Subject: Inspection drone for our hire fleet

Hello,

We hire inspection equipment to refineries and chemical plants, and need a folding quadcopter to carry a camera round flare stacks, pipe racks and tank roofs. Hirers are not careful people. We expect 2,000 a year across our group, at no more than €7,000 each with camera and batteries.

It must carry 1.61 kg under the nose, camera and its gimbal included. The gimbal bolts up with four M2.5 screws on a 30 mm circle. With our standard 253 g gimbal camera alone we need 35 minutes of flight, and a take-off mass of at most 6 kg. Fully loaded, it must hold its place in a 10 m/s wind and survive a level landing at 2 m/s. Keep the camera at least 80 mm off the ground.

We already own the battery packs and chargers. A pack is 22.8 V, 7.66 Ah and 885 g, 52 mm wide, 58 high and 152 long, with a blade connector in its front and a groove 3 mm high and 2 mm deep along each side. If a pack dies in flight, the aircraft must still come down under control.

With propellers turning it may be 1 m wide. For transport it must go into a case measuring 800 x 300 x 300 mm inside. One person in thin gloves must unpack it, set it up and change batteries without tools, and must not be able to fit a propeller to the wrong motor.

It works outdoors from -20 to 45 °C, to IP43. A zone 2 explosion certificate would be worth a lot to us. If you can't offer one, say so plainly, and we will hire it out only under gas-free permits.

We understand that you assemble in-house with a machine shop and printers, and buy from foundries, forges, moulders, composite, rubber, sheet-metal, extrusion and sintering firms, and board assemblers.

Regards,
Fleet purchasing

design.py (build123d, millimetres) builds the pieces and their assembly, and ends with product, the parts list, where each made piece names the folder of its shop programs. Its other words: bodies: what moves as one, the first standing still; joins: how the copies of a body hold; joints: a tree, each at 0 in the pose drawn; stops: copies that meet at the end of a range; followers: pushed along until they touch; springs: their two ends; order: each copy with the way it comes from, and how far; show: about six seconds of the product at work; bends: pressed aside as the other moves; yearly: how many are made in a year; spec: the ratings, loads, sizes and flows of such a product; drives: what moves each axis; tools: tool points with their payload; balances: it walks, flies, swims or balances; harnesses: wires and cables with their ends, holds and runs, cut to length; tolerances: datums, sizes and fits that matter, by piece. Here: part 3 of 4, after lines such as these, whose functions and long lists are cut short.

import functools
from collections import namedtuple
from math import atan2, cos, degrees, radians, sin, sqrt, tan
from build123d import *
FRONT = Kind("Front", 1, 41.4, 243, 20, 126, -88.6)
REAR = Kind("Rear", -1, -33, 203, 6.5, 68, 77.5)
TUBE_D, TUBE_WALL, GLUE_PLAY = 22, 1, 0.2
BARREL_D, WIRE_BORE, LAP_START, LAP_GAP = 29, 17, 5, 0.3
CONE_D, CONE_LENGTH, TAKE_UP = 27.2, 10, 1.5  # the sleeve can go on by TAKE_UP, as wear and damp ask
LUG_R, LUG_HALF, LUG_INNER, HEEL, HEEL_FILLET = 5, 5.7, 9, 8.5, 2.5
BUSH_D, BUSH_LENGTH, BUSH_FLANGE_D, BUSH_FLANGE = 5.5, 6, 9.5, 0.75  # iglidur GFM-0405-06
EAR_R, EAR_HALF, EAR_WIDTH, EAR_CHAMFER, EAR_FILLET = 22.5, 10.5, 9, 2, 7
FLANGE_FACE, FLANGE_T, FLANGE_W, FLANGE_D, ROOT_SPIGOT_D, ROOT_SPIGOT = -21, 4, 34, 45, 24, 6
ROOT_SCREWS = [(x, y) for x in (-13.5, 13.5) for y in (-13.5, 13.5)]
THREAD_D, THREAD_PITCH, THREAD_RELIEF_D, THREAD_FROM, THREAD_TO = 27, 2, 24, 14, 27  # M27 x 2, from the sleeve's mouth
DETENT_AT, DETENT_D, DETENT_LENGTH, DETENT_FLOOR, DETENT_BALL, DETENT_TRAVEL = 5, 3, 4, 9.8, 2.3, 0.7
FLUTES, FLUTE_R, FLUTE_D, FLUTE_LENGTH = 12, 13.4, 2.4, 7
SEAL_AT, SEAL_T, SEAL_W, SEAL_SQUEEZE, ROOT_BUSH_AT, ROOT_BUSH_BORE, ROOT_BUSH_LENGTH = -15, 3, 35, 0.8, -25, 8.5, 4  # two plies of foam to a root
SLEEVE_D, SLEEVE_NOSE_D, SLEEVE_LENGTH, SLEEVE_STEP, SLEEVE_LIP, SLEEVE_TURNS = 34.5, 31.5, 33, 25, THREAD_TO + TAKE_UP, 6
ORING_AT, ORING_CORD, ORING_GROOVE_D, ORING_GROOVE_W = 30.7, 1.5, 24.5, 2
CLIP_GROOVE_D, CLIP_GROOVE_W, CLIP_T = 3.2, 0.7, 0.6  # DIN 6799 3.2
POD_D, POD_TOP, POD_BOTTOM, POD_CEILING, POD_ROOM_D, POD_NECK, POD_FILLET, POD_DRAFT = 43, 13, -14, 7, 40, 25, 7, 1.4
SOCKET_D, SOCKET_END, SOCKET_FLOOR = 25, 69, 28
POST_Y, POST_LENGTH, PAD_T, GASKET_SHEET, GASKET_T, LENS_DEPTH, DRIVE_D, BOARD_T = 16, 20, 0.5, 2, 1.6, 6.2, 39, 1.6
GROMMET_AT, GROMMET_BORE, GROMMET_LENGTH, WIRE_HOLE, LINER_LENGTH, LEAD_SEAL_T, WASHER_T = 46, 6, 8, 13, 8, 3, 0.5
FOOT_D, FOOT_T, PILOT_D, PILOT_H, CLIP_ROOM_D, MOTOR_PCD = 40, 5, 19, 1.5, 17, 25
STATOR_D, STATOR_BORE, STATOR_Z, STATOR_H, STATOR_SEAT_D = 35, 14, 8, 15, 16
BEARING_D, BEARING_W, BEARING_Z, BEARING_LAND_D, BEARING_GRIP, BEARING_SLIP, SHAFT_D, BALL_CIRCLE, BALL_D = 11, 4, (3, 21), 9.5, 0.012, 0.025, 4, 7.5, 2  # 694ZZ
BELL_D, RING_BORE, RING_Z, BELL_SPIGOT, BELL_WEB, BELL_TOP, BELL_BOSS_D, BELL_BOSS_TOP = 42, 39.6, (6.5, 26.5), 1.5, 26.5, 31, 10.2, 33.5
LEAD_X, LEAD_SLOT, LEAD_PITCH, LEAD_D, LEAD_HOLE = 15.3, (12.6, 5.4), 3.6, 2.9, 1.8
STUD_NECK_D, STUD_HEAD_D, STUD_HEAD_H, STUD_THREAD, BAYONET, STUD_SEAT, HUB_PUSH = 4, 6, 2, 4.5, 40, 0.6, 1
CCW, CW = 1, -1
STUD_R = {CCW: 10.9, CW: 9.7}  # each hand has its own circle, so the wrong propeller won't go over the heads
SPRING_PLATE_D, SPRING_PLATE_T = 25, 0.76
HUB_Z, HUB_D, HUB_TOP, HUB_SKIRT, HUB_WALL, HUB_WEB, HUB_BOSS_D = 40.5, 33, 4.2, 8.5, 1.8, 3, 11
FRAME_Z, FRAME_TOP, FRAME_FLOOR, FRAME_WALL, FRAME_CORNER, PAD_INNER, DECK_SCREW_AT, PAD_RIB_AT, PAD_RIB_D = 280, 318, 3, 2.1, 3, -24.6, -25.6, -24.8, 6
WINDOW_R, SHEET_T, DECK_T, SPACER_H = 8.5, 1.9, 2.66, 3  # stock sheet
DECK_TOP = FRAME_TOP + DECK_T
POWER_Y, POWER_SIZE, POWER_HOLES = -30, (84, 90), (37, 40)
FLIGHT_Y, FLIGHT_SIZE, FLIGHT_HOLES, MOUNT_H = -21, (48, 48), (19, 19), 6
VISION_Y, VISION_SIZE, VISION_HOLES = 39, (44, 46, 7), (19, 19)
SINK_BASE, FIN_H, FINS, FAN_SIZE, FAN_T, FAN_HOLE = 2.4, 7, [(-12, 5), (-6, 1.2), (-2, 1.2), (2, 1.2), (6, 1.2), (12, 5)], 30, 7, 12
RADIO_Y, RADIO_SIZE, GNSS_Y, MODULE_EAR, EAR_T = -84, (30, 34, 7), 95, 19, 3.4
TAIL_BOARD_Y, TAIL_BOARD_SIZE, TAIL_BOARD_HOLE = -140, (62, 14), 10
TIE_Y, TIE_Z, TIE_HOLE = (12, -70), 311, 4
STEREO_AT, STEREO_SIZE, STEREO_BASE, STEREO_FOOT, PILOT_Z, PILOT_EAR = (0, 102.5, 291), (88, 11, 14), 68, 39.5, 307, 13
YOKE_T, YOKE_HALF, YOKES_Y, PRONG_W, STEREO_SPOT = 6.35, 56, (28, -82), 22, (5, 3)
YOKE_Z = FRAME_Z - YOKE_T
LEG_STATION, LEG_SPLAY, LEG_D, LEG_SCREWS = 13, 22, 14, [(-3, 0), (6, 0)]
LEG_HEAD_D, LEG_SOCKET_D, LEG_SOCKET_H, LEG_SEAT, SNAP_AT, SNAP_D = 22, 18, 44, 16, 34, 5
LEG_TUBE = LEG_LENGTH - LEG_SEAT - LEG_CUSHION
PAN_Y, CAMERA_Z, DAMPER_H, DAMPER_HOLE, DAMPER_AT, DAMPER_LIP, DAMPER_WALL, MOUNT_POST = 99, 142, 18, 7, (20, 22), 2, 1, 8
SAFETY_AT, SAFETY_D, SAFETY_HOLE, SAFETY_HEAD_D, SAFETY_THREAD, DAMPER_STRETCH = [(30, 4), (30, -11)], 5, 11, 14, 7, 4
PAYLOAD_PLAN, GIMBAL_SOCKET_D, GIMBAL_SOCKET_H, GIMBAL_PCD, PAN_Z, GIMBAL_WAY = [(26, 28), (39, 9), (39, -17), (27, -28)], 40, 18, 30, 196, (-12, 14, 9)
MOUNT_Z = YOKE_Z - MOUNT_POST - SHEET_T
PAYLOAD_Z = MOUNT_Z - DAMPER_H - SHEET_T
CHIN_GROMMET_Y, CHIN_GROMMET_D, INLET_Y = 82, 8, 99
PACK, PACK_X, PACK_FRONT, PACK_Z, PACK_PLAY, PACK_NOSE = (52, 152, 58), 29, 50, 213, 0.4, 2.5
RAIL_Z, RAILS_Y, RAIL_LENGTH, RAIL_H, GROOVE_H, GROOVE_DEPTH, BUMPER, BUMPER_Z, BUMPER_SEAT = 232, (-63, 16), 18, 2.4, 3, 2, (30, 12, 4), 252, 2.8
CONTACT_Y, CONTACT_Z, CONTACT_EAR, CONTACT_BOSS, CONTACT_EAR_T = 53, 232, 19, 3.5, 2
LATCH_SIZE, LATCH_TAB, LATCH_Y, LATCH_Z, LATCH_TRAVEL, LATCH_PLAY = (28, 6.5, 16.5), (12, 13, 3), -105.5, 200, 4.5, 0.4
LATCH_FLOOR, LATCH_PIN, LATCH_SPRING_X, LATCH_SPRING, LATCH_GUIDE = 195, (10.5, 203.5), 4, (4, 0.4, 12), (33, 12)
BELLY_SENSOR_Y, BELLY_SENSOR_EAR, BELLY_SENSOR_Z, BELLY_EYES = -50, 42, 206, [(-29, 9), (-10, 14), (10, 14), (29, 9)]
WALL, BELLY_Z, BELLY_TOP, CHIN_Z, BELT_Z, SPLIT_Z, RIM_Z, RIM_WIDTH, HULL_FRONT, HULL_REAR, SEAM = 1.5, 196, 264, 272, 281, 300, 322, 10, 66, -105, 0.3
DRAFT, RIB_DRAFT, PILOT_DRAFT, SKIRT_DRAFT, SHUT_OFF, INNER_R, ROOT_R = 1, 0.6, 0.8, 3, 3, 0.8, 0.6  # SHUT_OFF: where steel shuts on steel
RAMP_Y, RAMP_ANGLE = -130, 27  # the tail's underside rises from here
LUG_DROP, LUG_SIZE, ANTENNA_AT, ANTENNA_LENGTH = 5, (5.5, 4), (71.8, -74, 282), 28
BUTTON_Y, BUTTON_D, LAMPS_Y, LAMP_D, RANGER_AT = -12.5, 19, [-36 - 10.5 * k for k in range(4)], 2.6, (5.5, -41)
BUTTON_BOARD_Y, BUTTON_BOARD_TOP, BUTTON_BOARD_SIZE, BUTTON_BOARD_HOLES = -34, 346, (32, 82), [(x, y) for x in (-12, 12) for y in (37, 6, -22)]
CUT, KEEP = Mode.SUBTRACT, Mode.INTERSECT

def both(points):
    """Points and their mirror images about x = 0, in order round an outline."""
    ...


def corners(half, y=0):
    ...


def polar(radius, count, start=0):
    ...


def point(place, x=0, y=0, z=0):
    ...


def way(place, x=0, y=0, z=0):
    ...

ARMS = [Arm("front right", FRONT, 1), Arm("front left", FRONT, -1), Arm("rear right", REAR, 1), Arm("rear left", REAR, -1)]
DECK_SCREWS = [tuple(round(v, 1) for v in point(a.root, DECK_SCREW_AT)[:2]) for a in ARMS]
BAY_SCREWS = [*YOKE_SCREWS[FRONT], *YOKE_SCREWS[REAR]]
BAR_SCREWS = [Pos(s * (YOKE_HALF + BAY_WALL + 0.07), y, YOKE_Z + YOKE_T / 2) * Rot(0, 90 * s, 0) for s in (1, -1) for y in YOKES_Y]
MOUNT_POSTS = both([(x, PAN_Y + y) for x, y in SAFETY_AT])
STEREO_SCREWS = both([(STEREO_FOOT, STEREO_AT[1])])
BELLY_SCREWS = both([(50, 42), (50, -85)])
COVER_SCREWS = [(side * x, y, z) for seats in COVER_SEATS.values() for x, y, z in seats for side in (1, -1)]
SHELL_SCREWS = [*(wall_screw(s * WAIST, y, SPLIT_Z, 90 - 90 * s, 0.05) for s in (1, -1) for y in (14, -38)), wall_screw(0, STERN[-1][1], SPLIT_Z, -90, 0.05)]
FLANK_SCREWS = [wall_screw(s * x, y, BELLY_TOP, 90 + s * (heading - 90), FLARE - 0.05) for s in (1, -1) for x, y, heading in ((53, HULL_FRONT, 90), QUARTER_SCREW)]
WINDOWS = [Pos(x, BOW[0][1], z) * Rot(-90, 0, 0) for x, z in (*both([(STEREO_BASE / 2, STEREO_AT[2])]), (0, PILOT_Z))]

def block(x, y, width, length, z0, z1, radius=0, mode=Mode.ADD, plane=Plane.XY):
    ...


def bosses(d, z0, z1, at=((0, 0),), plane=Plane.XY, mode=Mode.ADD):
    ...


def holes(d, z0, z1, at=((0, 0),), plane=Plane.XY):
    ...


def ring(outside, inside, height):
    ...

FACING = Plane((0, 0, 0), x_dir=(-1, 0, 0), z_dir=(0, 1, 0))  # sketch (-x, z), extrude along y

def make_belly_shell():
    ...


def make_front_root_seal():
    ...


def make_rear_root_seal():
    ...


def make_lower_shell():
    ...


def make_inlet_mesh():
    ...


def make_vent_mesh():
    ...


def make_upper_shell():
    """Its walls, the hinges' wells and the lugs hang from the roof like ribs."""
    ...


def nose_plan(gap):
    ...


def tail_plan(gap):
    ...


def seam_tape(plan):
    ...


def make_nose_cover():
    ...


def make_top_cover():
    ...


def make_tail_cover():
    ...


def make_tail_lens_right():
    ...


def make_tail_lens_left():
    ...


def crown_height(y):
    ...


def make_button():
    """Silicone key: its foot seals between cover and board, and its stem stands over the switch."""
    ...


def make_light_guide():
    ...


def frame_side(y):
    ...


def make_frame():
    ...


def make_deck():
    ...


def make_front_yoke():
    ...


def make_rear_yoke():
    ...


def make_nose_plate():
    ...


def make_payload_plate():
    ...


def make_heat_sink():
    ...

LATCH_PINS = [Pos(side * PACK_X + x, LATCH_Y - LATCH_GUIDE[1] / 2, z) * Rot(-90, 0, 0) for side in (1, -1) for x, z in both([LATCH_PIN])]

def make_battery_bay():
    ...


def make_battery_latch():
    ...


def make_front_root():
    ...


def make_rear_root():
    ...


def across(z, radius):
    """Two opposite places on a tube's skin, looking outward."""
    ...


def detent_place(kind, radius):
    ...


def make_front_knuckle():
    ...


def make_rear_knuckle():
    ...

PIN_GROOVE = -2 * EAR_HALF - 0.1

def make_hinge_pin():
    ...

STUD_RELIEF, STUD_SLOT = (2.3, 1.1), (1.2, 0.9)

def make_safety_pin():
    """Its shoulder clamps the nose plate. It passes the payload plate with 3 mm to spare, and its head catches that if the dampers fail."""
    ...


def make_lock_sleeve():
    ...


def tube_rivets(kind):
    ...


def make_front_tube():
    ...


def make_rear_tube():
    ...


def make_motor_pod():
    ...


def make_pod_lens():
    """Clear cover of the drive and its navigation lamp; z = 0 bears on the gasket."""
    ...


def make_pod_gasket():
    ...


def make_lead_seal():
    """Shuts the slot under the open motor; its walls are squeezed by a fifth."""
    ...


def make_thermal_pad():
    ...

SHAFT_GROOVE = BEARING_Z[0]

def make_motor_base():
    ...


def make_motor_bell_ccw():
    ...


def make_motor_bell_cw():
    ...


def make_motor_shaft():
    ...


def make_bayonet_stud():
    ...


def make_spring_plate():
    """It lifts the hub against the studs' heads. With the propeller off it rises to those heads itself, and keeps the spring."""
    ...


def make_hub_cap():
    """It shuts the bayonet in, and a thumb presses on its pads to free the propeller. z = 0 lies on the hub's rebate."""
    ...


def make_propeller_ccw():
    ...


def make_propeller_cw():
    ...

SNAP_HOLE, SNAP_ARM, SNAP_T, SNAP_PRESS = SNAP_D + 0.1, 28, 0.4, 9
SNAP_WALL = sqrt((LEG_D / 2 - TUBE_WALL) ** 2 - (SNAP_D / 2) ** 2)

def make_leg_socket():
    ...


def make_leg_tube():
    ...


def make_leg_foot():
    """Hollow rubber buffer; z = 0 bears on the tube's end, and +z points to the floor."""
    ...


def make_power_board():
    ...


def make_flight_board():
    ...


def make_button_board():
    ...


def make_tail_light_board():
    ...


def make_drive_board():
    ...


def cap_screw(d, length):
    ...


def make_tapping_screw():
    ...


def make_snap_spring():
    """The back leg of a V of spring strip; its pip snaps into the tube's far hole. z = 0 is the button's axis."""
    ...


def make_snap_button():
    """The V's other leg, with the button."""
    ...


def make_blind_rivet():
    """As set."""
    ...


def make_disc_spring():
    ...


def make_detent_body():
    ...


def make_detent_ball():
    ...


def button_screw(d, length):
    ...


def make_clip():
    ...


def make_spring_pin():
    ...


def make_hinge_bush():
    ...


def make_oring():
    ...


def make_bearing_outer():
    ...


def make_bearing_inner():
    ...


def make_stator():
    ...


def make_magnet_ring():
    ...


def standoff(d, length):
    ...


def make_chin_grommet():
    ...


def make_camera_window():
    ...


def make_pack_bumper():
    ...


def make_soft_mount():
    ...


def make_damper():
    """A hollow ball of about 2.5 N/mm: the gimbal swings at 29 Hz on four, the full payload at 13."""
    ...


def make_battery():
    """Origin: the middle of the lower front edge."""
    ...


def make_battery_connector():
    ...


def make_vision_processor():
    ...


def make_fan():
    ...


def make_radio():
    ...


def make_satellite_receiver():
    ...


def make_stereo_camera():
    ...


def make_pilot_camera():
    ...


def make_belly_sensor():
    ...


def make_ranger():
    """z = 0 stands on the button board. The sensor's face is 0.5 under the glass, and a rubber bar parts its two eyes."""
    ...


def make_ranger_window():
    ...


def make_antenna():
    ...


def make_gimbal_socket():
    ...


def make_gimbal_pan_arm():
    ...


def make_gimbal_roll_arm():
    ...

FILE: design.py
def make_gimbal_camera():
    with BuildPart() as part:
        with BuildSketch():
            Circle(25)
            Rectangle(32, 28, align=(Align.CENTER, Align.MIN))
            split(bisect_by=Plane.YZ)
        revolve(axis=Axis.Y)
        block(0, 0, 44, 70, -30, 30, mode=KEEP)
        bosses(20, 22, 23, plane=Plane.YZ)
        bosses(8, 23, 31, plane=Plane.YZ)
        holes(26, 26, 28, plane=FACING)
    return part.part


# ---------------------------------------------------------------- assembly

def spots(points, z=0, place=Location(), turn=Location()):
    return [place * Pos(x, y, z) * turn for x, y in points]


FLIP, ALONG_Y = Rot(180, 0, 0), Rot(-90, 0, 0)
DRIVE_AT = Pos(0, 0, POD_CEILING - PAD_T) * FLIP
LENS_AT = Pos(0, 0, POD_BOTTOM - GASKET_T)
POST_Z = POD_CEILING - PAD_T - BOARD_T
LENS_SEATS = [p for a in ARMS for p in spots(polar(POST_Y, 2, 90), POST_Z - POST_LENGTH - 2, a.pod, FLIP)]
LATCHES = spots(both([(PACK_X, LATCH_Y)]))
FLOOR_TOP = FRAME_Z + FRAME_FLOOR
SINK_Z = DECK_TOP + VISION_SIZE[2]
FAN_Z = SINK_Z + SINK_BASE + FIN_H
STEREO_TOP = STEREO_AT[2] + STEREO_SIZE[2] / 2
CONTACTS = spots(both([(PACK_X, CONTACT_Y)]), CONTACT_Z)
SPACERS = [*spots(corners(POWER_HOLES, POWER_Y), FLOOR_TOP), *spots(both([(TAIL_BOARD_HOLE, TAIL_BOARD_Y)]), DECK_TOP)]
RIVETS = [a.hinge * Pos(0, 0, a.kind.neck + THREAD_TO) * p for a in ARMS for z, d in zip(tube_rivets(a.kind), (TUBE_D, SOCKET_D)) for p in across(z, d / 2)]
HUB_SPRING = (13, 1.2, HUB_Z - HUB_WEB / 2 - SPRING_PLATE_T - BELL_TOP)  # 33 N


def make_hub_spring():
    return ring(HUB_SPRING[0], HUB_SPRING[0] - 2 * HUB_SPRING[1], HUB_SPRING[2])


def make_latch_spring():
    return ring(LATCH_SPRING[0], LATCH_SPRING[0] - 2 * LATCH_SPRING[1], LATCH_SPRING[2])


def copies(piece, places):
    return [place * piece for place in places]


if __name__ == "__main__":
    front, rear = ARMS[:2], ARMS[2:]
    tapping, clip = make_tapping_screw(), make_clip()
    assembly = Compound(children=[
        Location() * make_frame(),  # Frame-1
        *copies(make_front_root(), [a.hinge for a in front]),  # Front root
        *copies(make_rear_root(), [a.hinge for a in rear]),  # Rear root
        *copies(cap_screw(3, 10), [p for a in ARMS for p in spots(ROOT_SCREWS, FLANGE_FACE + FLANGE_T, a.hinge)]),  # Root screw, thread lock
        *copies(make_front_knuckle(), [a.hinge for a in front]),  # Front knuckle
        *copies(make_rear_knuckle(), [a.hinge for a in rear]),  # Rear knuckle
        *copies(make_hinge_bush(), [a.pin * turn * Pos(0, 0, LUG_HALF) for a in ARMS for turn in (Location(), FLIP)]),  # Hinge bush
        *copies(make_disc_spring(), [a.pin * turn * Pos(0, 0, LUG_HALF + BUSH_FLANGE) for a in ARMS for turn in (Location(), FLIP)]),  # Hinge disc spring
        *copies(make_detent_body(), [a.hinge * detent_place(a.kind, DETENT_FLOOR) for a in ARMS]),  # Detent body
        *copies(make_detent_ball(), [a.hinge * detent_place(a.kind, FLUTE_R) for a in ARMS]),  # Detent ball
        *copies(make_front_root_seal(), [a.seal * Pos(0, 0, z) for a in front for z in (0, SEAL_T)]),  # Front root seal
        *copies(make_rear_root_seal(), [a.seal * Pos(0, 0, z) for a in rear for z in (0, SEAL_T)]),  # Rear root seal
        *copies(ring(WIRE_BORE + 0.5, ROOT_BUSH_BORE, ROOT_BUSH_LENGTH), [a.hinge * Pos(0, 0, ROOT_BUSH_AT) for a in ARMS]),  # Root grommet
        *copies(make_blind_rivet(), RIVETS),  # Arm rivet
        *copies(make_hinge_pin(), [a.pin * Pos(0, 0, EAR_HALF) for a in ARMS]),  # Hinge pin
        *copies(clip, [a.pin * Pos(0, 0, EAR_HALF + PIN_GROOVE - CLIP_GROOVE_W) * Rot(0, 0, 90 * a.side) for a in ARMS]),  # Pin clip
        *copies(make_lock_sleeve(), [a.hinge * Pos(0, 0, a.kind.neck) for a in ARMS]),  # Lock sleeve
        *copies(make_oring(), [a.hinge * Pos(0, 0, a.kind.neck + ORING_AT) for a in ARMS]),  # Sleeve O-ring
        *copies(make_front_tube(), [a.hinge * Pos(0, 0, a.kind.neck + THREAD_TO) for a in front]),  # Front arm tube
        *copies(make_rear_tube(), [a.hinge * Pos(0, 0, a.kind.neck + THREAD_TO) for a in rear]),  # Rear arm tube
        *copies(ring(TUBE_D - 2 * TUBE_WALL + 0.5, GROMMET_BORE, GROMMET_LENGTH), [a.pod * Plane.YZ.offset(-GROMMET_AT).location for a in ARMS]),  # Wire grommet
        *copies(make_motor_pod(), [a.pod for a in ARMS]),  # Motor pod
        *copies(ring(WIRE_HOLE + 0.5, 10, LINER_LENGTH), [a.pod * Plane.YZ.offset(-SOCKET_FLOOR).location for a in ARMS]),  # Wire liner

        *copies(make_lead_seal(), [a.motor * Pos(0, 0, -LEAD_SEAL_T) for a in ARMS]),  # Lead seal
        *copies(make_thermal_pad(), [a.pod * Pos(0, 0, POD_CEILING - PAD_T) for a in ARMS]),  # Thermal pad
        *copies(make_drive_board(), [a.pod * DRIVE_AT for a in ARMS]),  # Drive board
        *copies(standoff(2.5, POST_LENGTH), [p for a in ARMS for p in spots(polar(POST_Y, 2, 90), POST_Z, a.pod, FLIP)]),  # Drive post
        *copies(make_pod_gasket(), [a.pod * LENS_AT for a in ARMS]),  # Pod gasket
        *copies(make_pod_lens(), [a.pod * LENS_AT for a in ARMS]),  # Pod lens
        *copies(ring(6, 2.7, WASHER_T), LENS_SEATS),  # Sealing washer
        *copies(cap_screw(2.5, 6), [p * Pos(0, 0, WASHER_T) for p in LENS_SEATS]),  # Lens screw, nylon patch
        *copies(make_motor_base(), [a.motor for a in ARMS]),  # Motor base
        *copies(button_screw(3, 8), [p for a in ARMS for p in spots(polar(MOTOR_PCD / 2, 4, 45), POD_CEILING + 3.2, a.pod, FLIP)]),  # Motor screw, thread lock
        *copies(make_bearing_outer(), [a.motor * Pos(0, 0, z) for a in ARMS for z in BEARING_Z]),  # Bearing outer ring
        *copies(make_bearing_inner(), [a.motor * Pos(0, 0, z) for a in ARMS for z in BEARING_Z]),  # Bearing inner ring
        *copies(make_stator(), [a.motor for a in ARMS]),  # Motor stator
        *copies(make_magnet_ring(), [a.rotor for a in ARMS]),  # Motor rotor
        *copies(make_motor_bell_ccw(), [a.rotor for a in ARMS if a.spin == CCW]),  # Motor bell CCW
        *copies(make_motor_bell_cw(), [a.rotor for a in ARMS if a.spin == CW]),  # Motor bell CW
        *copies(make_motor_shaft(), [a.rotor for a in ARMS]),  # Motor shaft
        *copies(clip, [a.rotor * Pos(0, 0, SHAFT_GROOVE - CLIP_T) for a in ARMS]),  # Shaft clip
        *copies(make_bayonet_stud(), [p for a in ARMS for p in spots(polar(STUD_R[a.spin], 4, 45), BELL_TOP, a.rotor)]),  # Bayonet stud
        *copies(make_hub_spring(), [a.rotor * Pos(0, 0, BELL_TOP) for a in ARMS]),  # Hub spring
        *copies(make_spring_plate(), [a.rotor * Pos(0, 0, BELL_TOP + HUB_SPRING[2]) for a in ARMS]),  # Spring plate
        *copies(make_propeller_ccw(), [a.rotor * Pos(0, 0, HUB_Z) for a in ARMS if a.spin > 0]),  # Propeller CCW
        *copies(make_propeller_cw(), [a.rotor * Pos(0, 0, HUB_Z) for a in ARMS if a.spin < 0]),  # Propeller CW
        *copies(make_hub_cap(), [a.rotor * Pos(0, 0, HUB_Z + HUB_TOP) for a in ARMS]),  # Hub cap
        Location() * make_battery_bay(),  # Battery bay-1
        Pos(0, 0, YOKE_Z) * make_front_yoke(),  # Front yoke-1
        Pos(0, 0, YOKE_Z) * make_rear_yoke(),  # Rear yoke-1
        *copies(make_pack_bumper(), spots(both([(PACK_X, PACK_FRONT + BUMPER_SEAT)]), BUMPER_Z, turn=Rot(-90 - RIB_DRAFT, 0, 0))),  # Pack bumper
        *copies(button_screw(3, 8), BAR_SCREWS),  # Bar screw, thread lock
        *copies(cap_screw(3, 8), spots(BAY_SCREWS, FLOOR_TOP)),  # Bay screw, thread lock
        *copies(make_battery_connector(), CONTACTS),  # Blade connector
        *copies(tapping, [p for c in CONTACTS for p in spots(both([(CONTACT_EAR, CONTACT_BOSS + CONTACT_EAR_T)]), 0, c, ALONG_Y)]),  # Connector screw
        *copies(make_battery(), spots(both([(PACK_X, PACK_FRONT)]), PACK_Z)),  # Battery
        Pos(0, BELLY_SENSOR_Y, BELLY_SENSOR_Z) * make_belly_sensor(),  # Belly sensor-1
        *copies(tapping, spots(both([(BELLY_SENSOR_EAR, BELLY_SENSOR_Y)]), BELLY_SENSOR_Z - 2, turn=FLIP)),  # Sensor screw
        *copies(ring(5, 2.7, SPACER_H), SPACERS),  # Spacer
        Pos(0, POWER_Y, FLOOR_TOP + SPACER_H) * make_power_board(),  # Power board-1
        Pos(0, TAIL_BOARD_Y, DECK_TOP + SPACER_H) * make_tail_light_board(),  # Tail light board-1
        *copies(cap_screw(2.5, 8), [p * Pos(0, 0, SPACER_H + BOARD_T) for p in SPACERS]),  # Board screw, nylon patch
        Pos(0, 0, FRAME_TOP) * make_deck(),  # Deck-1
        *copies(cap_screw(2.5, 6), spots(DECK_SCREWS, DECK_TOP)),  # Deck screw, thread lock
        *copies(make_soft_mount(), spots(corners(FLIGHT_HOLES, FLIGHT_Y), DECK_TOP)),  # Soft mount
        Pos(0, FLIGHT_Y, DECK_TOP + MOUNT_H) * make_flight_board(),  # Flight board-1
        *copies(cap_screw(2.5, 5), spots(corners(FLIGHT_HOLES, FLIGHT_Y), DECK_TOP + MOUNT_H + BOARD_T)),  # Flight board screw, nylon patch
        Pos(0, VISION_Y, DECK_TOP) * make_vision_processor(),  # Vision processor-1
        Pos(0, VISION_Y, SINK_Z) * make_heat_sink(),  # Heat sink-1
        *copies(cap_screw(2.5, 12), spots(corners(VISION_HOLES, VISION_Y), SINK_Z + SINK_BASE)),  # Sink screw, nylon patch
        Pos(0, VISION_Y, FAN_Z) * make_fan(),  # Fan-1
        *copies(cap_screw(2.5, 12), spots(corners((FAN_HOLE, FAN_HOLE), VISION_Y), FAN_Z + FAN_T)),  # Fan screw, nylon patch
        Pos(0, RADIO_Y, DECK_TOP) * make_radio(),  # Radio-1
        Pos(0, GNSS_Y, DECK_TOP) * make_satellite_receiver(),  # Satellite receiver-1
        *copies(cap_screw(2.5, 6), spots(both([(MODULE_EAR, RADIO_Y), (MODULE_EAR, GNSS_Y)]), DECK_TOP + EAR_T)),  # Module screw, nylon patch
        Pos(0, PAN_Y, MOUNT_Z) * make_nose_plate(),  # Nose plate-1
        *copies(standoff(3, MOUNT_POST), spots(MOUNT_POSTS, YOKE_Z, turn=FLIP)),  # Mount post, thread lock
        Pos(*STEREO_AT) * make_stereo_camera(),  # Stereo camera-1
        *copies(cap_screw(2.5, 8), spots(STEREO_SCREWS, YOKE_Z + STEREO_SPOT[1], turn=FLIP)),  # Stereo screw, nylon patch
        Pos(0, STEREO_AT[1], STEREO_TOP) * make_pilot_camera(),  # Pilot camera-1
        *copies(cap_screw(2.5, 8), spots(both([(PILOT_EAR, STEREO_AT[1])]), STEREO_TOP + EAR_T)),  # Pilot screw, nylon patch
        *copies(make_damper(), spots(corners(DAMPER_AT, PAN_Y), MOUNT_Z - DAMPER_H / 2)),  # Damper
        *copies(make_safety_pin(), spots(MOUNT_POSTS, MOUNT_Z, turn=FLIP)),  # Safety pin
        Pos(0, PAN_Y, PAYLOAD_Z) * make_payload_plate(),  # Payload plate-1
        *copies(cap_screw(2.5, 6), spots(polar(GIMBAL_PCD / 2, 4, 45), PAYLOAD_Z + SHEET_T, Pos(0, PAN_Y))),  # Payload screw, thread lock
        Pos(0, PAN_Y, CAMERA_Z) * make_gimbal_socket(),  # Gimbal base-1
        Pos(0, PAN_Y, CAMERA_Z) * make_gimbal_pan_arm(),  # Gimbal pan arm-1
        Pos(0, PAN_Y, CAMERA_Z) * make_gimbal_roll_arm(),  # Gimbal roll arm-1
        Pos(0, PAN_Y, CAMERA_Z) * make_gimbal_camera(),  # Gimbal camera-1
        Location() * make_lower_shell(),  # Lower shell-1
        Pos(0, RAMP_Y, CHIN_Z) * Rot(-RAMP_ANGLE, 0, 0) * Pos(0, 0, WALL) * make_vent_mesh(),  # Vent mesh-1
        Pos(0, INLET_Y, CHIN_Z + WALL) * make_inlet_mesh(),  # Inlet mesh-1
        Pos(0, CHIN_GROMMET_Y, CHIN_Z) * make_chin_grommet(),  # Chin grommet-1
        *copies(make_camera_window(), WINDOWS),  # Camera window
        Location() * make_belly_shell(),  # Belly shell-1
        *copies(tapping, FLANK_SCREWS),  # Flank screw
        *copies(tapping, spots(BELLY_SCREWS, BELLY_Z, turn=FLIP)),  # Belly screw
        *copies(make_antenna(), [Pos(s * ANTENNA_AT[0], *ANTENNA_AT[1:]) * Rot(0, 0, 90 - 90 * s) * Rot(0, RIB_DRAFT, 0) for s in (1, -1)]),  # Antenna
        *copies(make_battery_latch(), [p * Pos(0, 0, LATCH_Z) for p in LATCHES]),  # Battery latch
        *copies(make_latch_spring(), [p for latch in LATCHES for p in spots(both([(LATCH_SPRING_X, 0)]), LATCH_FLOOR, latch)]),  # Latch spring
        *copies(make_spring_pin(), LATCH_PINS),  # Latch pin
        Location() * make_upper_shell(),  # Upper shell-1
        *copies(tapping, SHELL_SCREWS),  # Shell screw
        Location() * make_nose_cover(),  # Nose cover-1
        Location() * make_top_cover(),  # Top cover-1
        Location() * make_tail_cover(),  # Tail cover-1
        Location() * seam_tape(nose_plan),  # Nose seam tape-1
        Location() * seam_tape(tail_plan),  # Tail seam tape-1
        Pos(*RANGER_AT, crown_height(RANGER_AT[1]) - 0.2) * make_ranger_window(),  # Ranger window-1
        Pos(*RANGER_AT, BUTTON_BOARD_TOP) * make_ranger(),  # Ranger-1
        Location() * make_tail_lens_right(),  # Tail lens right-1
        Location() * make_tail_lens_left(),  # Tail lens left-1
        *copies(tapping, [Pos(x, y, z - WALL) * FLIP for x, y, z in COVER_SCREWS]),  # Cover screw
        Pos(0, BUTTON_Y, BUTTON_BOARD_TOP) * make_button(),  # Button-1
        Location() * make_light_guide(),  # Light guide-1
        Pos(0, BUTTON_BOARD_Y, BUTTON_BOARD_TOP - BOARD_T) * make_button_board(),  # Button board-1
        *copies(tapping, spots(BUTTON_BOARD_HOLES, BUTTON_BOARD_TOP - BOARD_T, Pos(0, BUTTON_BOARD_Y), FLIP)),  # Button board screw
        *copies(make_leg_socket(), [a.leg for a in ARMS]),  # Leg socket
        *copies(button_screw(4, 16), [p for a in ARMS for p in spots(LEG_SCREWS, YOKE_T, a.seat)]),  # Leg screw, thread lock
        *copies(make_leg_tube(), [a.leg * Pos(0, 0, -LEG_SEAT) for a in ARMS]),  # Leg tube
        *copies(make_snap_spring(), [a.leg * Pos(0, 0, -SNAP_AT) for a in ARMS]),  # Leg snap spring
        *copies(make_snap_button(), [a.leg * Pos(0, 0, -SNAP_AT) for a in ARMS]),  # Leg snap button
        *copies(make_leg_foot(), [a.leg * Pos(0, 0, -LEG_SEAT - LEG_TUBE) * FLIP for a in ARMS]),  # Leg foot
    ])


# ---------------------------------------------------------------- product

ABOVE, BELOW, AHEAD, BEHIND = [0, 0, 1], [0, 0, -1], [0, 1, 0], [0, -1, 0]
BLACK, GREY, POWDER, ANODISED = "#1c1c1e paint", "#666668 paint", "#2a2a2c paint", "#2a2a2c anodised aluminium"
MOTOR = "frameless brushless outrunner motor 3515, 12N14P, 350 rpm/V, 22.8 V 500 W peak, sensorless"
TOP_RPM = 6200  # 27 N of thrust at 0.57 N m and 21 A
BEARING = "ball bearing 694ZZ 4x11x4, radial clearance MC5"  # the two press fits take up some of it
PLUNGER = "press-fit spring ball plunger 3x4, 5 N"
SNAP = "snap button on a V spring, for 12 mm tube bore, button 4.8"
GIMBAL = "three-axis gimbal camera with twist-lock socket, direct-drive servo motors with magnetic encoders, 12 V 9 W"


def thread(male, d, start, end):
    return {"male": male, "d": d, "pitch": {2.5: 0.45, 3: 0.5, 4: 0.7, THREAD_D: THREAD_PITCH}[d], "from": list(start), "to": list(end)}


def tapped(d, points, z0, z1):
    return [thread(False, d, (x, y, z0), (x, y, z1)) for x, y in points]


def made(material, finish, *names, **more):
    return {name: {"folder": name.lower().replace(" ", "_"), "material": material, "finish": finish, **more} for name in names}


def standard(what, *names):
    return {name: {"bought": what, "finish": "stainless steel"} for name in names}


def unit(what, grams, finish="black plastic", **more):
    return {"bought": what, "grams": grams, "finish": finish, **more}


def some(name, count, group=0):
    return [f"{name}-{group * count + k + 1}" for k in range(count)]


def put(what, source=None, travel=30, **more):
    return {"put": [what] if isinstance(what, str) else what, **({"from": source, "travel": travel} if source else {}), **more}


def group(name, *steps):
    return {"group": name, "steps": list(steps)}


pieces = {
    **made("aluminium A380", POWDER, "Frame", threads=[
        *tapped(2.5, DECK_SCREWS, FRAME_TOP, FRAME_TOP - 5), *tapped(2.5, corners(POWER_HOLES, POWER_Y), FRAME_Z, FLOOR_TOP),
        *(thread(False, 3, point(a.hinge, x, y, FLANGE_FACE), point(a.hinge, x, y, FLANGE_FACE - 6)) for a in ARMS for x, y in ROOT_SCREWS)]),
    **made("aluminium A380", POWDER, "Motor pod"),
    **made("aluminium 6061-T6", ANODISED, "Motor base"),
    **made("aluminium 7075-T6", ANODISED, "Motor bell CCW", threads=tapped(3, polar(STUD_R[CCW], 4, 45), BELL_TOP, BELL_WEB)),
    **made("aluminium 7075-T6", ANODISED, "Motor bell CW", threads=tapped(3, polar(STUD_R[CW], 4, 45), BELL_TOP, BELL_WEB)),
    **made("aluminium 7075-T6", ANODISED, "Front root", "Rear root", "Front yoke", "Rear yoke", "Leg socket"),
    **made("aluminium 7075-T6", ANODISED, "Safety pin", threads=[thread(True, 3, (0, 0, -STUD_RELIEF[1]), (0, 0, -SAFETY_THREAD))]),
    **{name: piece for k in (FRONT, REAR) for name, piece in made("aluminium 7075-T6", ANODISED, f"{k.name} knuckle", threads=[
        thread(True, THREAD_D, (0, 0, k.neck + THREAD_FROM), (0, 0, k.neck + THREAD_TO))]).items()},
    **made("aluminium 7075-T6", ANODISED, "Front arm tube", "Rear arm tube", "Leg tube"),
    **made("aluminium 5052-H32", ANODISED, "Deck", "Nose plate", "Payload plate"),
    **made("aluminium 6063-T6", ANODISED, "Heat sink"),
    **made("PA6-GF30", "black plastic", "Lock sleeve", threads=[thread(False, THREAD_D, (0, 0, CONE_LENGTH + TAKE_UP), (0, 0, SLEEVE_STEP))]),
    **made("PA6-GF30", "#242426 plastic", "Propeller CCW", "Propeller CW", "Hub cap"),
    **made("stainless steel 420", "blackened steel", "Hinge pin"),
    **made("stainless steel 303", "blackened steel", "Bayonet stud", threads=[thread(True, 3, (0, 0, -STUD_RELIEF[1]), (0, 0, -STUD_THREAD))]),
    **made("stainless steel 420", "stainless steel", "Motor shaft"),
    **made("stainless steel 304", "stainless steel", "Hub spring", "Latch spring", "Spring plate"),
    **made("PC-ABS", BLACK, "Belly shell", "Lower shell", "Upper shell"),
    **made("PC-ABS", GREY, "Nose cover", "Top cover", "Tail cover"),
    **made("PA6-GF30", "black plastic", "Battery bay"),
    **made("acetal (POM)", "black plastic", "Battery latch"),
    **made("PC", "clear", "Pod lens", "Light guide"),
    **made("PC", "#707072 plastic", "Tail lens right", "Tail lens left"),  # smoked, so that the lamps shine through
    **made("silicone", "#808082 rubber", "Button", "Thermal pad"),
    **made("silicone", "black rubber", "Pod gasket", "Lead seal"),
    **made("rubber EPDM", "black rubber", "Leg foot"),
    **made("foam", "black rubber", "Front root seal", "Rear root seal"),  # closed-cell EPDM
    **made("FR4", "black plastic", "Drive board", "Power board", "Flight board", "Button board", "Tail light board"),
    **standard("ISO4762 M3x10", "Root screw, thread lock"),
    **standard("ISO4762 M3x8", "Bay screw, thread lock"),
    "Leg screw, thread lock": {"bought": "ISO7380 M4x16", "finish": "blackened steel"},  # class 10.9 with a black zinc-flake coating; stainless would yield in a loaded landing
    **standard("ISO4762 M2.5x6", "Lens screw, nylon patch", "Deck screw, thread lock", "Module screw, nylon patch", "Payload screw, thread lock"),
    **standard("ISO4762 M2.5x5", "Flight board screw, nylon patch"),
    **standard("ISO4762 M2.5x8", "Board screw, nylon patch", "Pilot screw, nylon patch", "Stereo screw, nylon patch"),
    **standard("ISO4762 M2.5x12", "Sink screw, nylon patch", "Fan screw, nylon patch"),
    **standard("TAPPING 2.2x6.5", "Connector screw", "Sensor screw", "Belly screw", "Flank screw", "Shell screw", "Cover screw", "Button board screw"),
    **standard("DIN6799 3.2", "Pin clip", "Shaft clip"),
    **standard("ISO7380 M3x8", "Bar screw, thread lock", "Motor screw, thread lock"),
    "Sealing washer": {"bought": "NYLON M2.5"},
    "Sleeve O-ring": {"bought": "ORING 22x1.5"},
    "Latch pin": unit("slotted spring pin ISO 8752 2x12", 0.2, "stainless steel", material="stainless spring steel 301"),
    "Vent mesh": unit("self-adhesive polyester vent mesh 56x23", 0.2),
    "Hinge bush": unit("flanged polymer plain bearing 4x5.5x6", 0.15, material="PA6-GF30"),
    "Hinge disc spring": unit("disc spring 9.5x4.2x0.6, 0.85 free", 0.3, "stainless steel", material="stainless spring steel 301", flexible=True),
    "Detent body": unit(PLUNGER, 0.1, "stainless steel"),
    "Detent ball": unit(PLUNGER, 0.05, "stainless steel"),
    "Arm rivet": unit("blind rivet ISO 15977 2.4x6", 0.1, ANODISED, material="aluminium 5052-H32", set=True),
    "Leg snap spring": unit(SNAP, 0.4, "stainless steel", material="stainless spring steel 301", flexible=True),
    "Leg snap button": unit(SNAP, 1.1, "stainless steel", material="stainless spring steel 301", flexible=True),
    "Inlet mesh": unit("self-adhesive polyester vent mesh 44x19", 0.2),
    "Camera window": unit("coated cover glass 11x0.7", 0.2, "clear", material="glass"),
    "Pack bumper": unit("self-adhesive EPDM foam pad 30x12x4", 0.3, "black rubber", material="foam"),
    "Ranger": unit("time-of-flight ranger module VL53L1X with light barrier and 4-pin header, 3.3 V", 0.5),
    "Chin grommet": unit("rubber cable grommet for an 8 mm hole, bore 3.2", 0.3, "black rubber", material="rubber EPDM"),
    "Root grommet": unit("rubber cable bush 17.5x8.5x4", 0.9, "black rubber", material="rubber EPDM"),
    "Wire grommet": unit("rubber cable grommet 20.5x6x8", 3, "black rubber", material="rubber EPDM"),
    "Wire liner": unit("rubber cable bush 13.5x10x8", 0.6, "black rubber", material="rubber EPDM"),
    **{f"{end} seam tape": unit("self-adhesive closed-cell foam tape 3x1.5", 0.1, "black rubber", material="foam") for end in ("Nose", "Tail")},
    "Ranger window": unit("infrared cover glass 2.8x5.4x1", 0.04, "clear", material="glass"),
    "Spacer": unit("aluminium spacer 5x2.7x3", 0.1, "aluminium", material="aluminium 6061-T6"),
    "Drive post": unit("hex standoff M2.5x20 male-female", 1, "aluminium", material="aluminium 6061-T6",
                       threads=[thread(True, 2.5, (0, 0, 0), (0, 0, -6)), *tapped(2.5, [(0, 0)], POST_LENGTH, POST_LENGTH - 6)]),
    "Mount post, thread lock": unit("hex standoff M3x8 male-female", 1.6, "stainless steel", material="stainless steel 303",
                                    threads=[thread(True, 3, (0, 0, 0), (0, 0, -6)), *tapped(3, [(0, 0)], MOUNT_POST, MOUNT_POST - 6)]),
    "Soft mount": unit("anti-vibration standoff M2.5x6 male-female", 0.6, "black rubber", threads=[thread(True, 2.5, (0, 0, 0), (0, 0, -3)), *tapped(2.5, [(0, 0)], MOUNT_H, MOUNT_H - 4)]),
    "Damper": unit("hollow silicone gimbal damper ball 14x18, 40 Shore A", 1.5, "black rubber", material="silicone"),
    "Bearing outer ring": unit(BEARING, 1.2, "steel"),
    "Bearing inner ring": unit(BEARING, 0.6, "steel"),
    "Motor stator": unit(MOTOR, 76, "copper"),
    "Motor rotor": unit(MOTOR, 46, "blackened steel"),
    "Battery": unit("lithium polymer battery pack 6S 22.8 V 7.66 Ah with protection board, remote on-off input, fuel gauge with serial data, thermistor and heater", 885),
    "Blade connector": unit("blade connector 60 A with 12 AWG leads and four signal leads", 9),
    "Belly sensor": unit("downward stereo camera and ultrasonic sensor module, USB, 5 V 1.5 W", 28),
    "Stereo camera": unit("forward stereo camera module with USB hub, 5 V 2 W", 30, threads=[
        *tapped(2.5, both([(STEREO_FOOT, 0)]), FRAME_Z - STEREO_AT[2], FRAME_Z - STEREO_AT[2] + 6), *tapped(2.5, both([(PILOT_EAR, 0)]), STEREO_SIZE[2] / 2, STEREO_SIZE[2] / 2 - 6)]),
    "Pilot camera": unit("FPV camera 19 mm, USB, 5 V 1 W", 9),
    "Vision processor": unit("vision processor module with video encoder and Ethernet, 12 V 8 W", 28, "dark grey plastic"),
    "Fan": unit("fan 30x30x7, 5 V 0.6 W", 7),
    "Radio": unit("2.4 and 5.8 GHz control and video radio module with Ethernet video input, 5 V 3 W", 16, "steel"),
    "Satellite receiver": unit("GNSS receiver module with patch antenna and compass, 5 V 0.3 W", 18, "#c9b79a plastic"),
    "Antenna": unit("self-adhesive printed dipole antenna with coax lead", 2),
    "Gimbal base": unit(GIMBAL, 85, threads=tapped(2.5, polar(GIMBAL_PCD / 2, 4, 45), PAYLOAD_Z - CAMERA_Z, PAYLOAD_Z - CAMERA_Z - 6)),
    "Gimbal pan arm": unit(GIMBAL, 55),
    "Gimbal roll arm": unit(GIMBAL, 45),
    "Gimbal camera": unit(GIMBAL, 100),
}

bodies, joins, joints, stops, springs, drives, followers, bends = {"airframe": ["Frame-1"]}, [], [], [], [], [], [], []
order, pod_steps, propeller_steps = [put("Frame-1")], [], []
for i, arm in enumerate(ARMS):
    n, kind, name = i + 1, arm.kind, arm.name
    root_, knuckle_, tube_ = (f"{kind.name} {piece}-{i % 2 + 1}" for piece in ("root", "knuckle", "arm tube"))
    propeller, bell = (f"{piece} {'CCW' if arm.spin == CCW else 'CW'}-{i // 2 + 1}" for piece in ("Propeller", "Motor bell"))
    sleeve, seal, grommet, pod, base, stator, magnets, shaft, spring, plate, plunger, ball = (f"{piece}-{n}" for piece in (
        "Lock sleeve", "Sleeve O-ring", "Wire grommet", "Motor pod", "Motor base", "Motor stator", "Motor rotor", "Motor shaft", "Hub spring", "Spring plate", "Detent body", "Detent ball"))
    discs, rivets, collars = some("Hinge disc spring", 2, i), some("Arm rivet", 4, i), some(f"{kind.name} root seal", 2, i % 2)
    sideways = [way(arm.hinge, side) for side in (1, -1)]
    bushes, outer, inner, studs = some("Hinge bush", 2, i), some("Bearing outer ring", 2, i), some("Bearing inner ring", 2, i), some("Bayonet stud", 4, i)
    out, up, down = way(arm.root, 1), way(arm.root, z=1), way(arm.root, z=-1)

    bodies[f"{name} arm"] = [knuckle_, tube_, grommet, pod, base, stator, plunger, *rivets, *bushes, *outer, *some("Motor screw, thread lock", 4, i), *some("Drive post", 2, i), *some("Lens screw, nylon patch", 2, i),
                             *some("Sealing washer", 2, i), *(f"{piece}-{n}" for piece in ("Wire liner", "Lead seal", "Thermal pad", "Drive board", "Pod gasket", "Pod lens"))]
    bodies[f"{name} sleeve"] = [sleeve, seal]
    bodies[f"{name} detent ball"] = [ball]
    bodies[f"{name} propeller"] = [bell, magnets, shaft, spring, plate, propeller, f"Hub cap-{n}", f"Shaft clip-{n}", *inner, *studs]
    joins += [[knuckle_, tube_, "glue"], [tube_, pod, "glue"], [grommet, tube_, "press"], [stator, base, "glue"], [magnets, bell, "glue"], [shaft, bell, "press"],
              [f"Wire liner-{n}", pod, "press"], [f"Lead seal-{n}", pod, "press"], *([b, knuckle_, "press"] for b in bushes),
              [plunger, knuckle_, "press"], [f"Root grommet-{n}", root_, "press"], *([collar, root_, "press"] for collar in collars), *([r, under, "stake"] for r, under in zip(rivets, (knuckle_, knuckle_, tube_, tube_))),
              [f"Hub cap-{n}", propeller, "glue"],  # toughened epoxy in the rebate and on the boss, before the propeller is balanced
              [outer[0], base, "press"],  # also wetted with retaining compound, for when the base is hot
              [outer[1], base, "glue"],  # a sliding seat with retaining compound, so that no press force passes the balls
              *([b, shaft, "press"] for b in inner)]  # each on a hollow anvil under its inner ring

    # An arm folds once its sleeve is off and its blades lie along it; the rear arm of that side folds first.
    first = {}
    for other in ([ARMS[i + 2]] if kind is FRONT else []) + [arm]:
        first |= {f"{other.name} lock": 360 * SLEEVE_TURNS, f"{other.name} rotor": -other.spin * other.side * other.kind.blades}
        first |= {f"{other.name} fold": other.kind.fold} if other is not arm else {}
    joints += [
        {"name": f"{name} fold", "type": "hinge", "on": "airframe", "moves": f"{name} arm", "at": point(arm.pin), "axis": way(arm.root, z=-arm.side),
         "range": [0, kind.fold], "after": first, "holds_by": [discs[0], bushes[0]]},
        {"name": f"{name} detent", "type": "slide", "on": f"{name} arm", "moves": f"{name} detent ball", "at": point(arm.hinge * detent_place(kind, FLUTE_R)), "axis": sideways[0], "range": [0, DETENT_TRAVEL]},
        {"name": f"{name} lock", "type": "screw", "on": f"{name} arm", "moves": f"{name} sleeve", "at": point(arm.root, kind.neck + THREAD_FROM), "axis": out,
         "pitch": THREAD_PITCH, "range": [0, 360 * (THREAD_TO - CONE_LENGTH) / THREAD_PITCH], "comes_out": True, "holds_by": [seal, tube_]},  # off its thread it stays on the tube
        {"name": f"{name} rotor", "type": "hinge", "on": f"{name} arm", "moves": f"{name} propeller", "at": point(arm.motor, z=STATOR_Z + STATOR_H / 2), "axis": way(arm.root, z=arm.spin)}]
    stops += [{"joint": f"{name} fold", "at": at, "between": [knuckle_, root_]} for at in (0, kind.fold)]
    stops += [{"joint": f"{name} detent", "at": at, "between": [ball, plunger]} for at in (0, DETENT_TRAVEL)]
    followers += [{"joint": f"{name} detent", "between": [ball, sleeve], "toward": -1}]
    drives += [{"joint": f"{name} rotor", "by": [stator, magnets], "rated": 0.42, "peak": 0.7, "speed": TOP_RPM * 6, "brake": False}]

    order += [
        group(f"{name} root", put(root_), put(f"Root grommet-{n}", way(arm.root, -1))), put(f"@{name} root", out), put(some("Root screw, thread lock", 4, i), out, 60), *(put(collar, out, 60) for collar in collars),
        group(f"{name} bell", put(bell), put(magnets, down), put(shaft, up, 50), put([outer[1], inner[1]], down, 40),
              put(spring, up), put(plate, up), put(studs, up)),  # studs, like drive posts and safety pins, are set with thread lock
        group(f"{name} motor", put(base), put([outer[0], inner[0]], down), put(stator, up), put(f"@{name} bell", up, 40),
              put(f"Shaft clip-{n}", path=[way(arm.rotor, -4.9), way(arm.rotor, z=-15)])),
        group(f"{name} lock", put(sleeve), put(seal, out)),
        group(f"{name} pod", put(pod), put(f"Wire liner-{n}", way(arm.root, -1), 55), put(f"Lead seal-{n}", up)),
        group(f"{name} arm", put(knuckle_), put(bushes[0], up), put(bushes[1], down), put([plunger, ball], sideways[1], 10), put(tube_, out, 40), put(f"@{name} lock", out, 220),
              put(grommet, out), put(f"@{name} pod", out, 60), *(put(r, sideways[k % 2], 15) for k, r in enumerate(rivets)),
              put(f"@{name} motor", up), put(some("Motor screw, thread lock", 4, i), down, 40), put(f"Thermal pad-{n}", down), put(f"Drive board-{n}", down), put(some("Drive post", 2, i), down, 40),
              put(discs[0], up), put(discs[1], down)),
        put(f"@{name} arm", out, 50), put(f"Hinge pin-{n}", up), put(f"Pin clip-{n}", way(arm.root, y=-arm.side), 10)]
    pod_steps += [put(f"Pod gasket-{n}", down), put(f"Pod lens-{n}", down), put(some("Sealing washer", 2, i), down), put(some("Lens screw, nylon patch", 2, i), down)]
    propeller_steps += [group(f"{name} propeller", put(propeller), put(f"Hub cap-{n}", up)),
                        put(f"@{name} propeller", up, turn={"at": point(arm.motor), "axis": up, "angle": arm.spin * BAYONET})]  # it is pressed down by HUB_PUSH while it turns

GIMBAL_PARTS = ["Gimbal base-1", "Gimbal pan arm-1", "Gimbal roll arm-1", "Gimbal camera-1"]
carrier = "airframe"
for k, (name, axis, swing, speed) in enumerate([("pan", ABOVE, [-320, 320], 180), ("roll", AHEAD, [-20, 20], 120), ("tilt", [1, 0, 0], [-90, 30], 120)]):
    bodies[f"gimbal {name}"] = [GIMBAL_PARTS[k + 1]]
    joints += [{"name": f"camera {name}", "type": "hinge", "on": carrier, "moves": f"gimbal {name}", "at": [0, PAN_Y, CAMERA_Z], "axis": axis, "range": swing}]
    drives += [{"joint": f"camera {name}", "by": GIMBAL_PARTS[k:k + 2], "rated": 0.04, "peak": 0.1, "speed": speed, "brake": False}]
    carrier = f"gimbal {name}"

for n, side, name in ((1, 1, "right battery"), (2, -1, "left battery")):
    pack, latch, release = f"Battery-{n}", f"Battery latch-{n}", f"{name} latch"
    bodies |= {name: [pack], release: [latch]}
    joints += [{"name": release, "type": "slide", "on": "airframe", "moves": release, "at": [side * PACK_X, LATCH_Y, LATCH_PIN[1]], "axis": BELOW, "range": [0, LATCH_TRAVEL]},
               {"name": f"{name} slide", "type": "slide", "on": "airframe", "moves": name, "at": [side * PACK_X, 0, PACK_Z + PACK[2] / 2], "axis": BEHIND, "range": [0, PACK[1] + 10],
                "comes_out": True, "after": {release: LATCH_TRAVEL}, "holds_by": [latch, pack]}]
    stops += [{"joint": f"{name} slide", "at": 0, "between": [pack, "Battery bay-1"]}, *({"joint": release, "at": at, "between": [latch, f"Latch pin-{2 * n}"]} for at in (0, LATCH_TRAVEL))]
    bends += [[f"Pack bumper-{n}", pack]]
    springs += [{"copy": spring, "from": ["airframe", [side * PACK_X + x, LATCH_Y, LATCH_FLOOR]], "to": [release, [side * PACK_X + x, LATCH_Y, LATCH_FLOOR + LATCH_SPRING[2]]]}
                for spring, x in zip(some("Latch spring", 2, n - 1), (LATCH_SPRING_X, -LATCH_SPRING_X))]

joins += [*([c, "Lower shell-1", "glue"] for c in (*some("Antenna", 2), *some("Camera window", 2), "Vent mesh-1", "Inlet mesh-1")), ["Camera window-3", "Upper shell-1", "glue"],
          ["Chin grommet-1", "Lower shell-1", "snap"], ["Ranger-1", "Button board-1", "solder"],
          *([c, "Battery bay-1", "press"] for c in some("Latch pin", 4)), *([c, "Battery bay-1", "glue"] for c in some("Pack bumper", 2)),
          *([c, plate, "snap"] for c in some("Damper", 4) for plate in ("Nose plate-1", "Payload plate-1")),  # rubber lips, buttoned through the holes
          *([c, "Top cover-1", "glue"] for c in ("Light guide-1", "Ranger window-1")),  # clear sealant, which also fills their holes
          *([f"{end} seam tape-1", f"{end} cover-1", "glue"] for end in ("Nose", "Tail")),
          *([f"Tail lens {side}-1", "Upper shell-1", "glue"] for side in ("right", "left"))]

socket_steps, leg_steps = [], []

for i, arm in enumerate(ARMS):
    cup, strut, leaf, snap, foot = (f"Leg {piece}-{i + 1}" for piece in ("socket", "tube", "snap spring", "snap button", "foot"))
    name, release, down = f"{arm.name} leg", f"{arm.name} leg button", way(arm.leg, z=-1)
    bodies |= {name: [strut, leaf, foot], release: [snap]}
    joins += [[foot, strut, "press"], [leaf, strut, "snap"]]
    joints += [{"name": f"{name} slide", "type": "slide", "on": "airframe", "moves": name, "at": point(arm.leg, z=-SNAP_AT), "axis": down, "range": [0, LEG_SOCKET_H],
                "comes_out": True, "lifted": True, "after": {release: SNAP_PRESS}, "holds_by": [snap, cup]},
               {"name": release, "type": "hinge", "on": name, "moves": release, "at": point(arm.leg, 0, SNAP_WALL - SNAP_T, -SNAP_AT - SNAP_ARM), "axis": way(arm.leg, 1), "range": [0, SNAP_PRESS]}]
    stops += [{"joint": f"{name} slide", "at": 0, "between": [strut, cup]}, {"joint": release, "at": 0, "between": [snap, strut]}]
    socket_steps += [put(cup, BELOW), put(some("Leg screw, thread lock", 2, i), ABOVE)]
    leg_steps += [group(name, put(strut), put([leaf, snap], way(arm.leg, z=1), 50), put(foot, down)), put(f"@{name}", down, 40)]

order += [
    group("nose", put("Front yoke-1"), *socket_steps[:4],
          put("Stereo camera-1", ABOVE), put(some("Stereo screw, nylon patch", 2), BELOW), put("Pilot camera-1", ABOVE), put(some("Pilot screw, nylon patch", 2), ABOVE)),
    group("tail", put("Rear yoke-1"), *socket_steps[4:]),
    group("bay", put("Battery bay-1"), put(some("Pack bumper", 2), path=[[0, -10, 0], [0, 0, 50]]),
          put(some("Blade connector", 2), AHEAD), put(some("Connector screw", 4), AHEAD), put("Belly sensor-1", BELOW), put(some("Sensor screw", 2), BELOW),
          put("@nose", ABOVE, 60), put("@tail", ABOVE, 60), *(put(some("Bar screw, thread lock", 2, i), [side, 0, 0]) for i, side in enumerate((1, -1)))),
    put("@bay", BELOW, 50), put(some("Bay screw, thread lock", 8), ABOVE, 50),
    put(some("Spacer", 4), ABOVE, 50), put("Power board-1", ABOVE, 50), put(some("Board screw, nylon patch", 4), ABOVE, 50), *pod_steps,
    put("Deck-1", ABOVE), put(some("Deck screw, thread lock", 4), ABOVE),
    put(some("Soft mount", 4), ABOVE), put("Flight board-1", ABOVE), put(some("Flight board screw, nylon patch", 4), ABOVE),
    put("Vision processor-1", ABOVE), put("Heat sink-1", ABOVE), put(some("Sink screw, nylon patch", 4), ABOVE), put("Fan-1", ABOVE), put(some("Fan screw, nylon patch", 4), ABOVE),
    put(["Radio-1", "Satellite receiver-1"], ABOVE), put(some("Module screw, nylon patch", 4), ABOVE),
    put(some("Spacer", 2, 2), ABOVE), put("Tail light board-1", ABOVE), put(some("Board screw, nylon patch", 2, 2), ABOVE),
    group("lower shell", put("Lower shell-1"), put(["Vent mesh-1", "Inlet mesh-1"], ABOVE), put("Chin grommet-1", BELOW), put(some("Camera window", 2), AHEAD),
          *(put(f"Antenna-{n}", path=[[-20 * side, 0, 0], [0, 0, 70]]) for n, side in ((1, 1), (2, -1)))),
    group("hull", put("Belly shell-1"), put("@lower shell", ABOVE), *(put(f"Flank screw-{k + 1}", way(place, z=1), 15) for k, place in enumerate(FLANK_SCREWS))),
    put("@hull", path=[[0, 0, -58], [0, -11, 0], [0, 0, -70]]), put(some("Belly screw", 4), BELOW),  # it steps round the latches' guides
    *(put(what, path=[[0, 0, 20], [0, -70, 0]]) for what in (some("Latch spring", 4), some("Battery latch", 2))), put(some("Latch pin", 4), BEHIND),
    group("payload", put(GIMBAL_PARTS), put("Payload plate-1", ABOVE), put(some("Payload screw, thread lock", 4), ABOVE), put(some("Damper", 4), ABOVE), put("Nose plate-1", ABOVE)),
    put(some("Mount post, thread lock", 4), BELOW), put("@payload", BELOW, 80), put(some("Safety pin", 4), BELOW, 40),
    group("button board", put("Button board-1"), put("Ranger-1", ABOVE)),
    group("top cover", put("Top cover-1"), put("Button-1", BELOW, 45), put("Light guide-1", BELOW, 45), put("Ranger window-1", ABOVE), put("@button board", BELOW), put(some("Button board screw", 6), BELOW)),
    group("lid", put("Upper shell-1"), put("Camera window-3", AHEAD), put("Nose cover-1", ABOVE, 45), put("Tail cover-1", ABOVE, 45), put(["Nose seam tape-1", "Tail seam tape-1"], ABOVE, 45),
          put("@top cover", ABOVE, 45), put(some("Cover screw", 10), BELOW, 50), put(["Tail lens right-1", "Tail lens left-1"], ABOVE)),
    put("@lid", ABOVE, 80), *(put(f"Shell screw-{k + 1}", way(place, z=1), 15) for k, place in enumerate(SHELL_SCREWS)), *leg_steps,
    put(some("Battery", 2), BEHIND, 170, aside={latch: [0, 0, -LATCH_TRAVEL] for latch in some("Battery latch", 2)}), *propeller_steps]


def run(*stops_and_points, **words):
    via = [list(p) if isinstance(p, tuple) else p for p in stops_and_points]
    return {"via": via, **words} if words else via


def on_board(name, ref, **words):
    return {"board": name, "ref": ref, **words}


def socket(copy, pins, at, out, row=(1, 0, 0), series="GH"):
    return {"on": copy, "by": f"JST {series} {pins}", "at": list(at), "out": out, "row": list(row), "keyed": "by the lead's length"}


def lead(name, after, a, b, length, route, nets, amps=0.05, **more):
    """A twisted lead of fine wires, pin to pin; the supply wires carry the current given."""
    colours = iter(["white", "yellow", "green", "blue", "orange", "grey", "brown", "violet"])
    wires = [[net, f"a.{pin}", f"b.{pin}", "AWG28 silicone " + (supply or next(colours)), amps if supply else 0.01]
             for pin, net in enumerate(nets.split(), 1) for supply in ["red" if net[0] == "+" else "black" if net.startswith("GND") else None]]
    return {"name": name, "after": after, "ends": {"a": a, "b": b}, "runs": [run("a", length, *route, "b", cover="twisted")], "wires": wires, **more}


# Rails
#   VBAT 22.8 V, 40 A in loaded hover at 6.66 kg, 90 A peak: packs, blade connectors, 12 AWG, XT60, ideal diodes on the power board
#   +12V 1.9 A from the power board: vision processor, and through it the gimbal; its own 5 V feeds the cameras and the fan
#   +5V 0.8 A from the power board: flight board, radio, satellite receiver, tail lights; +3V3 0.15 A from the flight board: sensors, button board
#   the power key pulls KEY low, through flight and power board to both packs, whose own switches turn VBAT on and off
#   each pack reports its cells, current and temperature on its DATA wire; the aircraft arms only on two level packs, and lands if one drops out
#   each pack cuts out on a short circuit; the 12 V converter has a 3 A fuse, the 5 V converter a 2 A fuse of its own
#   what the motors return in braking feeds the other loads; above 27.5 V a chopper on the power board burns the rest
#   the signal grounds of drives and packs end on 10 ohms on the power board, so the motors' current returns by the heavy wires alone
# Loads
#   each motor: the drive board in its pod, by three 16 AWG leads; each drive: XT30, 16 AWG and a throttle pair through fold and tube; it limits its own current
#   gimbal motors and encoders: their own drivers, by the gimbal lead; stereo, pilot and belly cameras: USB leads to the vision processor
#   the pictures go from the vision processor's encoder to the radio by Ethernet; the sticks' commands go to the flight board by a serial lead
#   there are no brakes and no wired stop: the drives stop when the throttle pulses cease
WIRED, AVIONICS, MODULE_Z, USB = "Board screw, nylon patch-1", "Board screw, nylon patch-5", DECK_TOP + 3.5, "+5V D- D+ GND"
VISION_FRONT, VISION_SIDE, STEREO_BACK = VISION_Y + VISION_SIZE[1] / 2, VISION_SIZE[0] / 2, STEREO_AT[1] - STEREO_SIZE[1] / 2
ARM_WIRES = {FRONT: (305, 43, 55, [(16, 38, 305), (28, 30, 311)]), REAR: (260, 43, 55, [(24, -94, 305), (36, -86, 312)])}  # three free lengths, slack loop
harnesses = []
for n, arm in enumerate(ARMS, 1):
    drive, (length, power_tail, signal_tail, loop), tie_y = f"Drive board-{n}", ARM_WIRES[arm.kind], TIE_Y[arm.kind is REAR]
    slack, plugged = [[arm.side * x, y, z] for x, y, z in loop], {"after": WIRED, "fitted_in_place": True}
    along_tube = [point(arm.root, x) for x in (110, 60, 20, 0, -28)]
    harnesses += [
        {"name": f"Motor {n}", "after": f"Drive post-{2 * n}", "runs": [run("motor", 4.1, "drive", cover="bonded")],
         "ends": {"motor": {"on": f"Motor stator-{n}", "by": "lead", "at": point(arm.motor, LEAD_X, 0, -LEAD_SEAL_T), "out": way(arm.root, z=-1), "row": way(arm.root, y=-1), "pitch": LEAD_PITCH},
                  "drive": on_board(drive, "J2", out=way(arm.root, z=1))},
         "wires": [[f"PHASE_{p}", f"motor.{k}", f"drive.{k}", "AWG16 silicone black", 15.4] for k, p in enumerate("ABC", 1)]},
        {"name": f"Arm {n}", "after": f"Wire grommet-{n}",  # it goes into the tube with its grommet, before the pod
         "ends": {"drive": on_board(drive, "J1", out=way(arm.root, -1), after=drive), "power": on_board("Power board-1", f"J{n + 2}", **plugged),
                  "signal": on_board("Power board-1", f"J{n + 6}", keyed="two pins in front, three behind; too short for the other side", **plugged)},
         "holds": {"grommet": {"by": f"Wire grommet-{n}", "at": point(arm.pod, GROMMET_LENGTH / 2 - GROMMET_AT), "along": way(arm.root, -1)},
                   "tie": {"tie": "Frame-1", "at": [arm.side * (frame_side(tie_y) - FRAME_WALL - 4), tie_y, TIE_Z + 4], "along": [0, -arm.kind.end, 0], "after": WIRED}},
         "runs": [run("drive", 28, "grommet"), run("grommet", length, *along_tube, *slack, "tie", cover="braid"),
                  run("tie", power_tail, (arm.side * 35, POWER_Y + arm.kind.end * 22, 322), "power"),
                  run("tie", signal_tail, (arm.side * 42, POWER_Y + arm.kind.end * 14, 312), "signal", cover="twisted")],
         "wires": [["VBAT", "drive.1", "power.2", "AWG16 silicone red", 12.5], ["RETURN>GND", "drive.2", "power.1", "AWG16 silicone black", 12.5],
                   [f"THROTTLE>MOTOR{n}", "drive.3", "signal.1", "AWG28 silicone white", 0.01], [f"GND>GND_MOTOR{n}", "drive.4", "signal.2", "AWG28 silicone black", 0.01]]}]
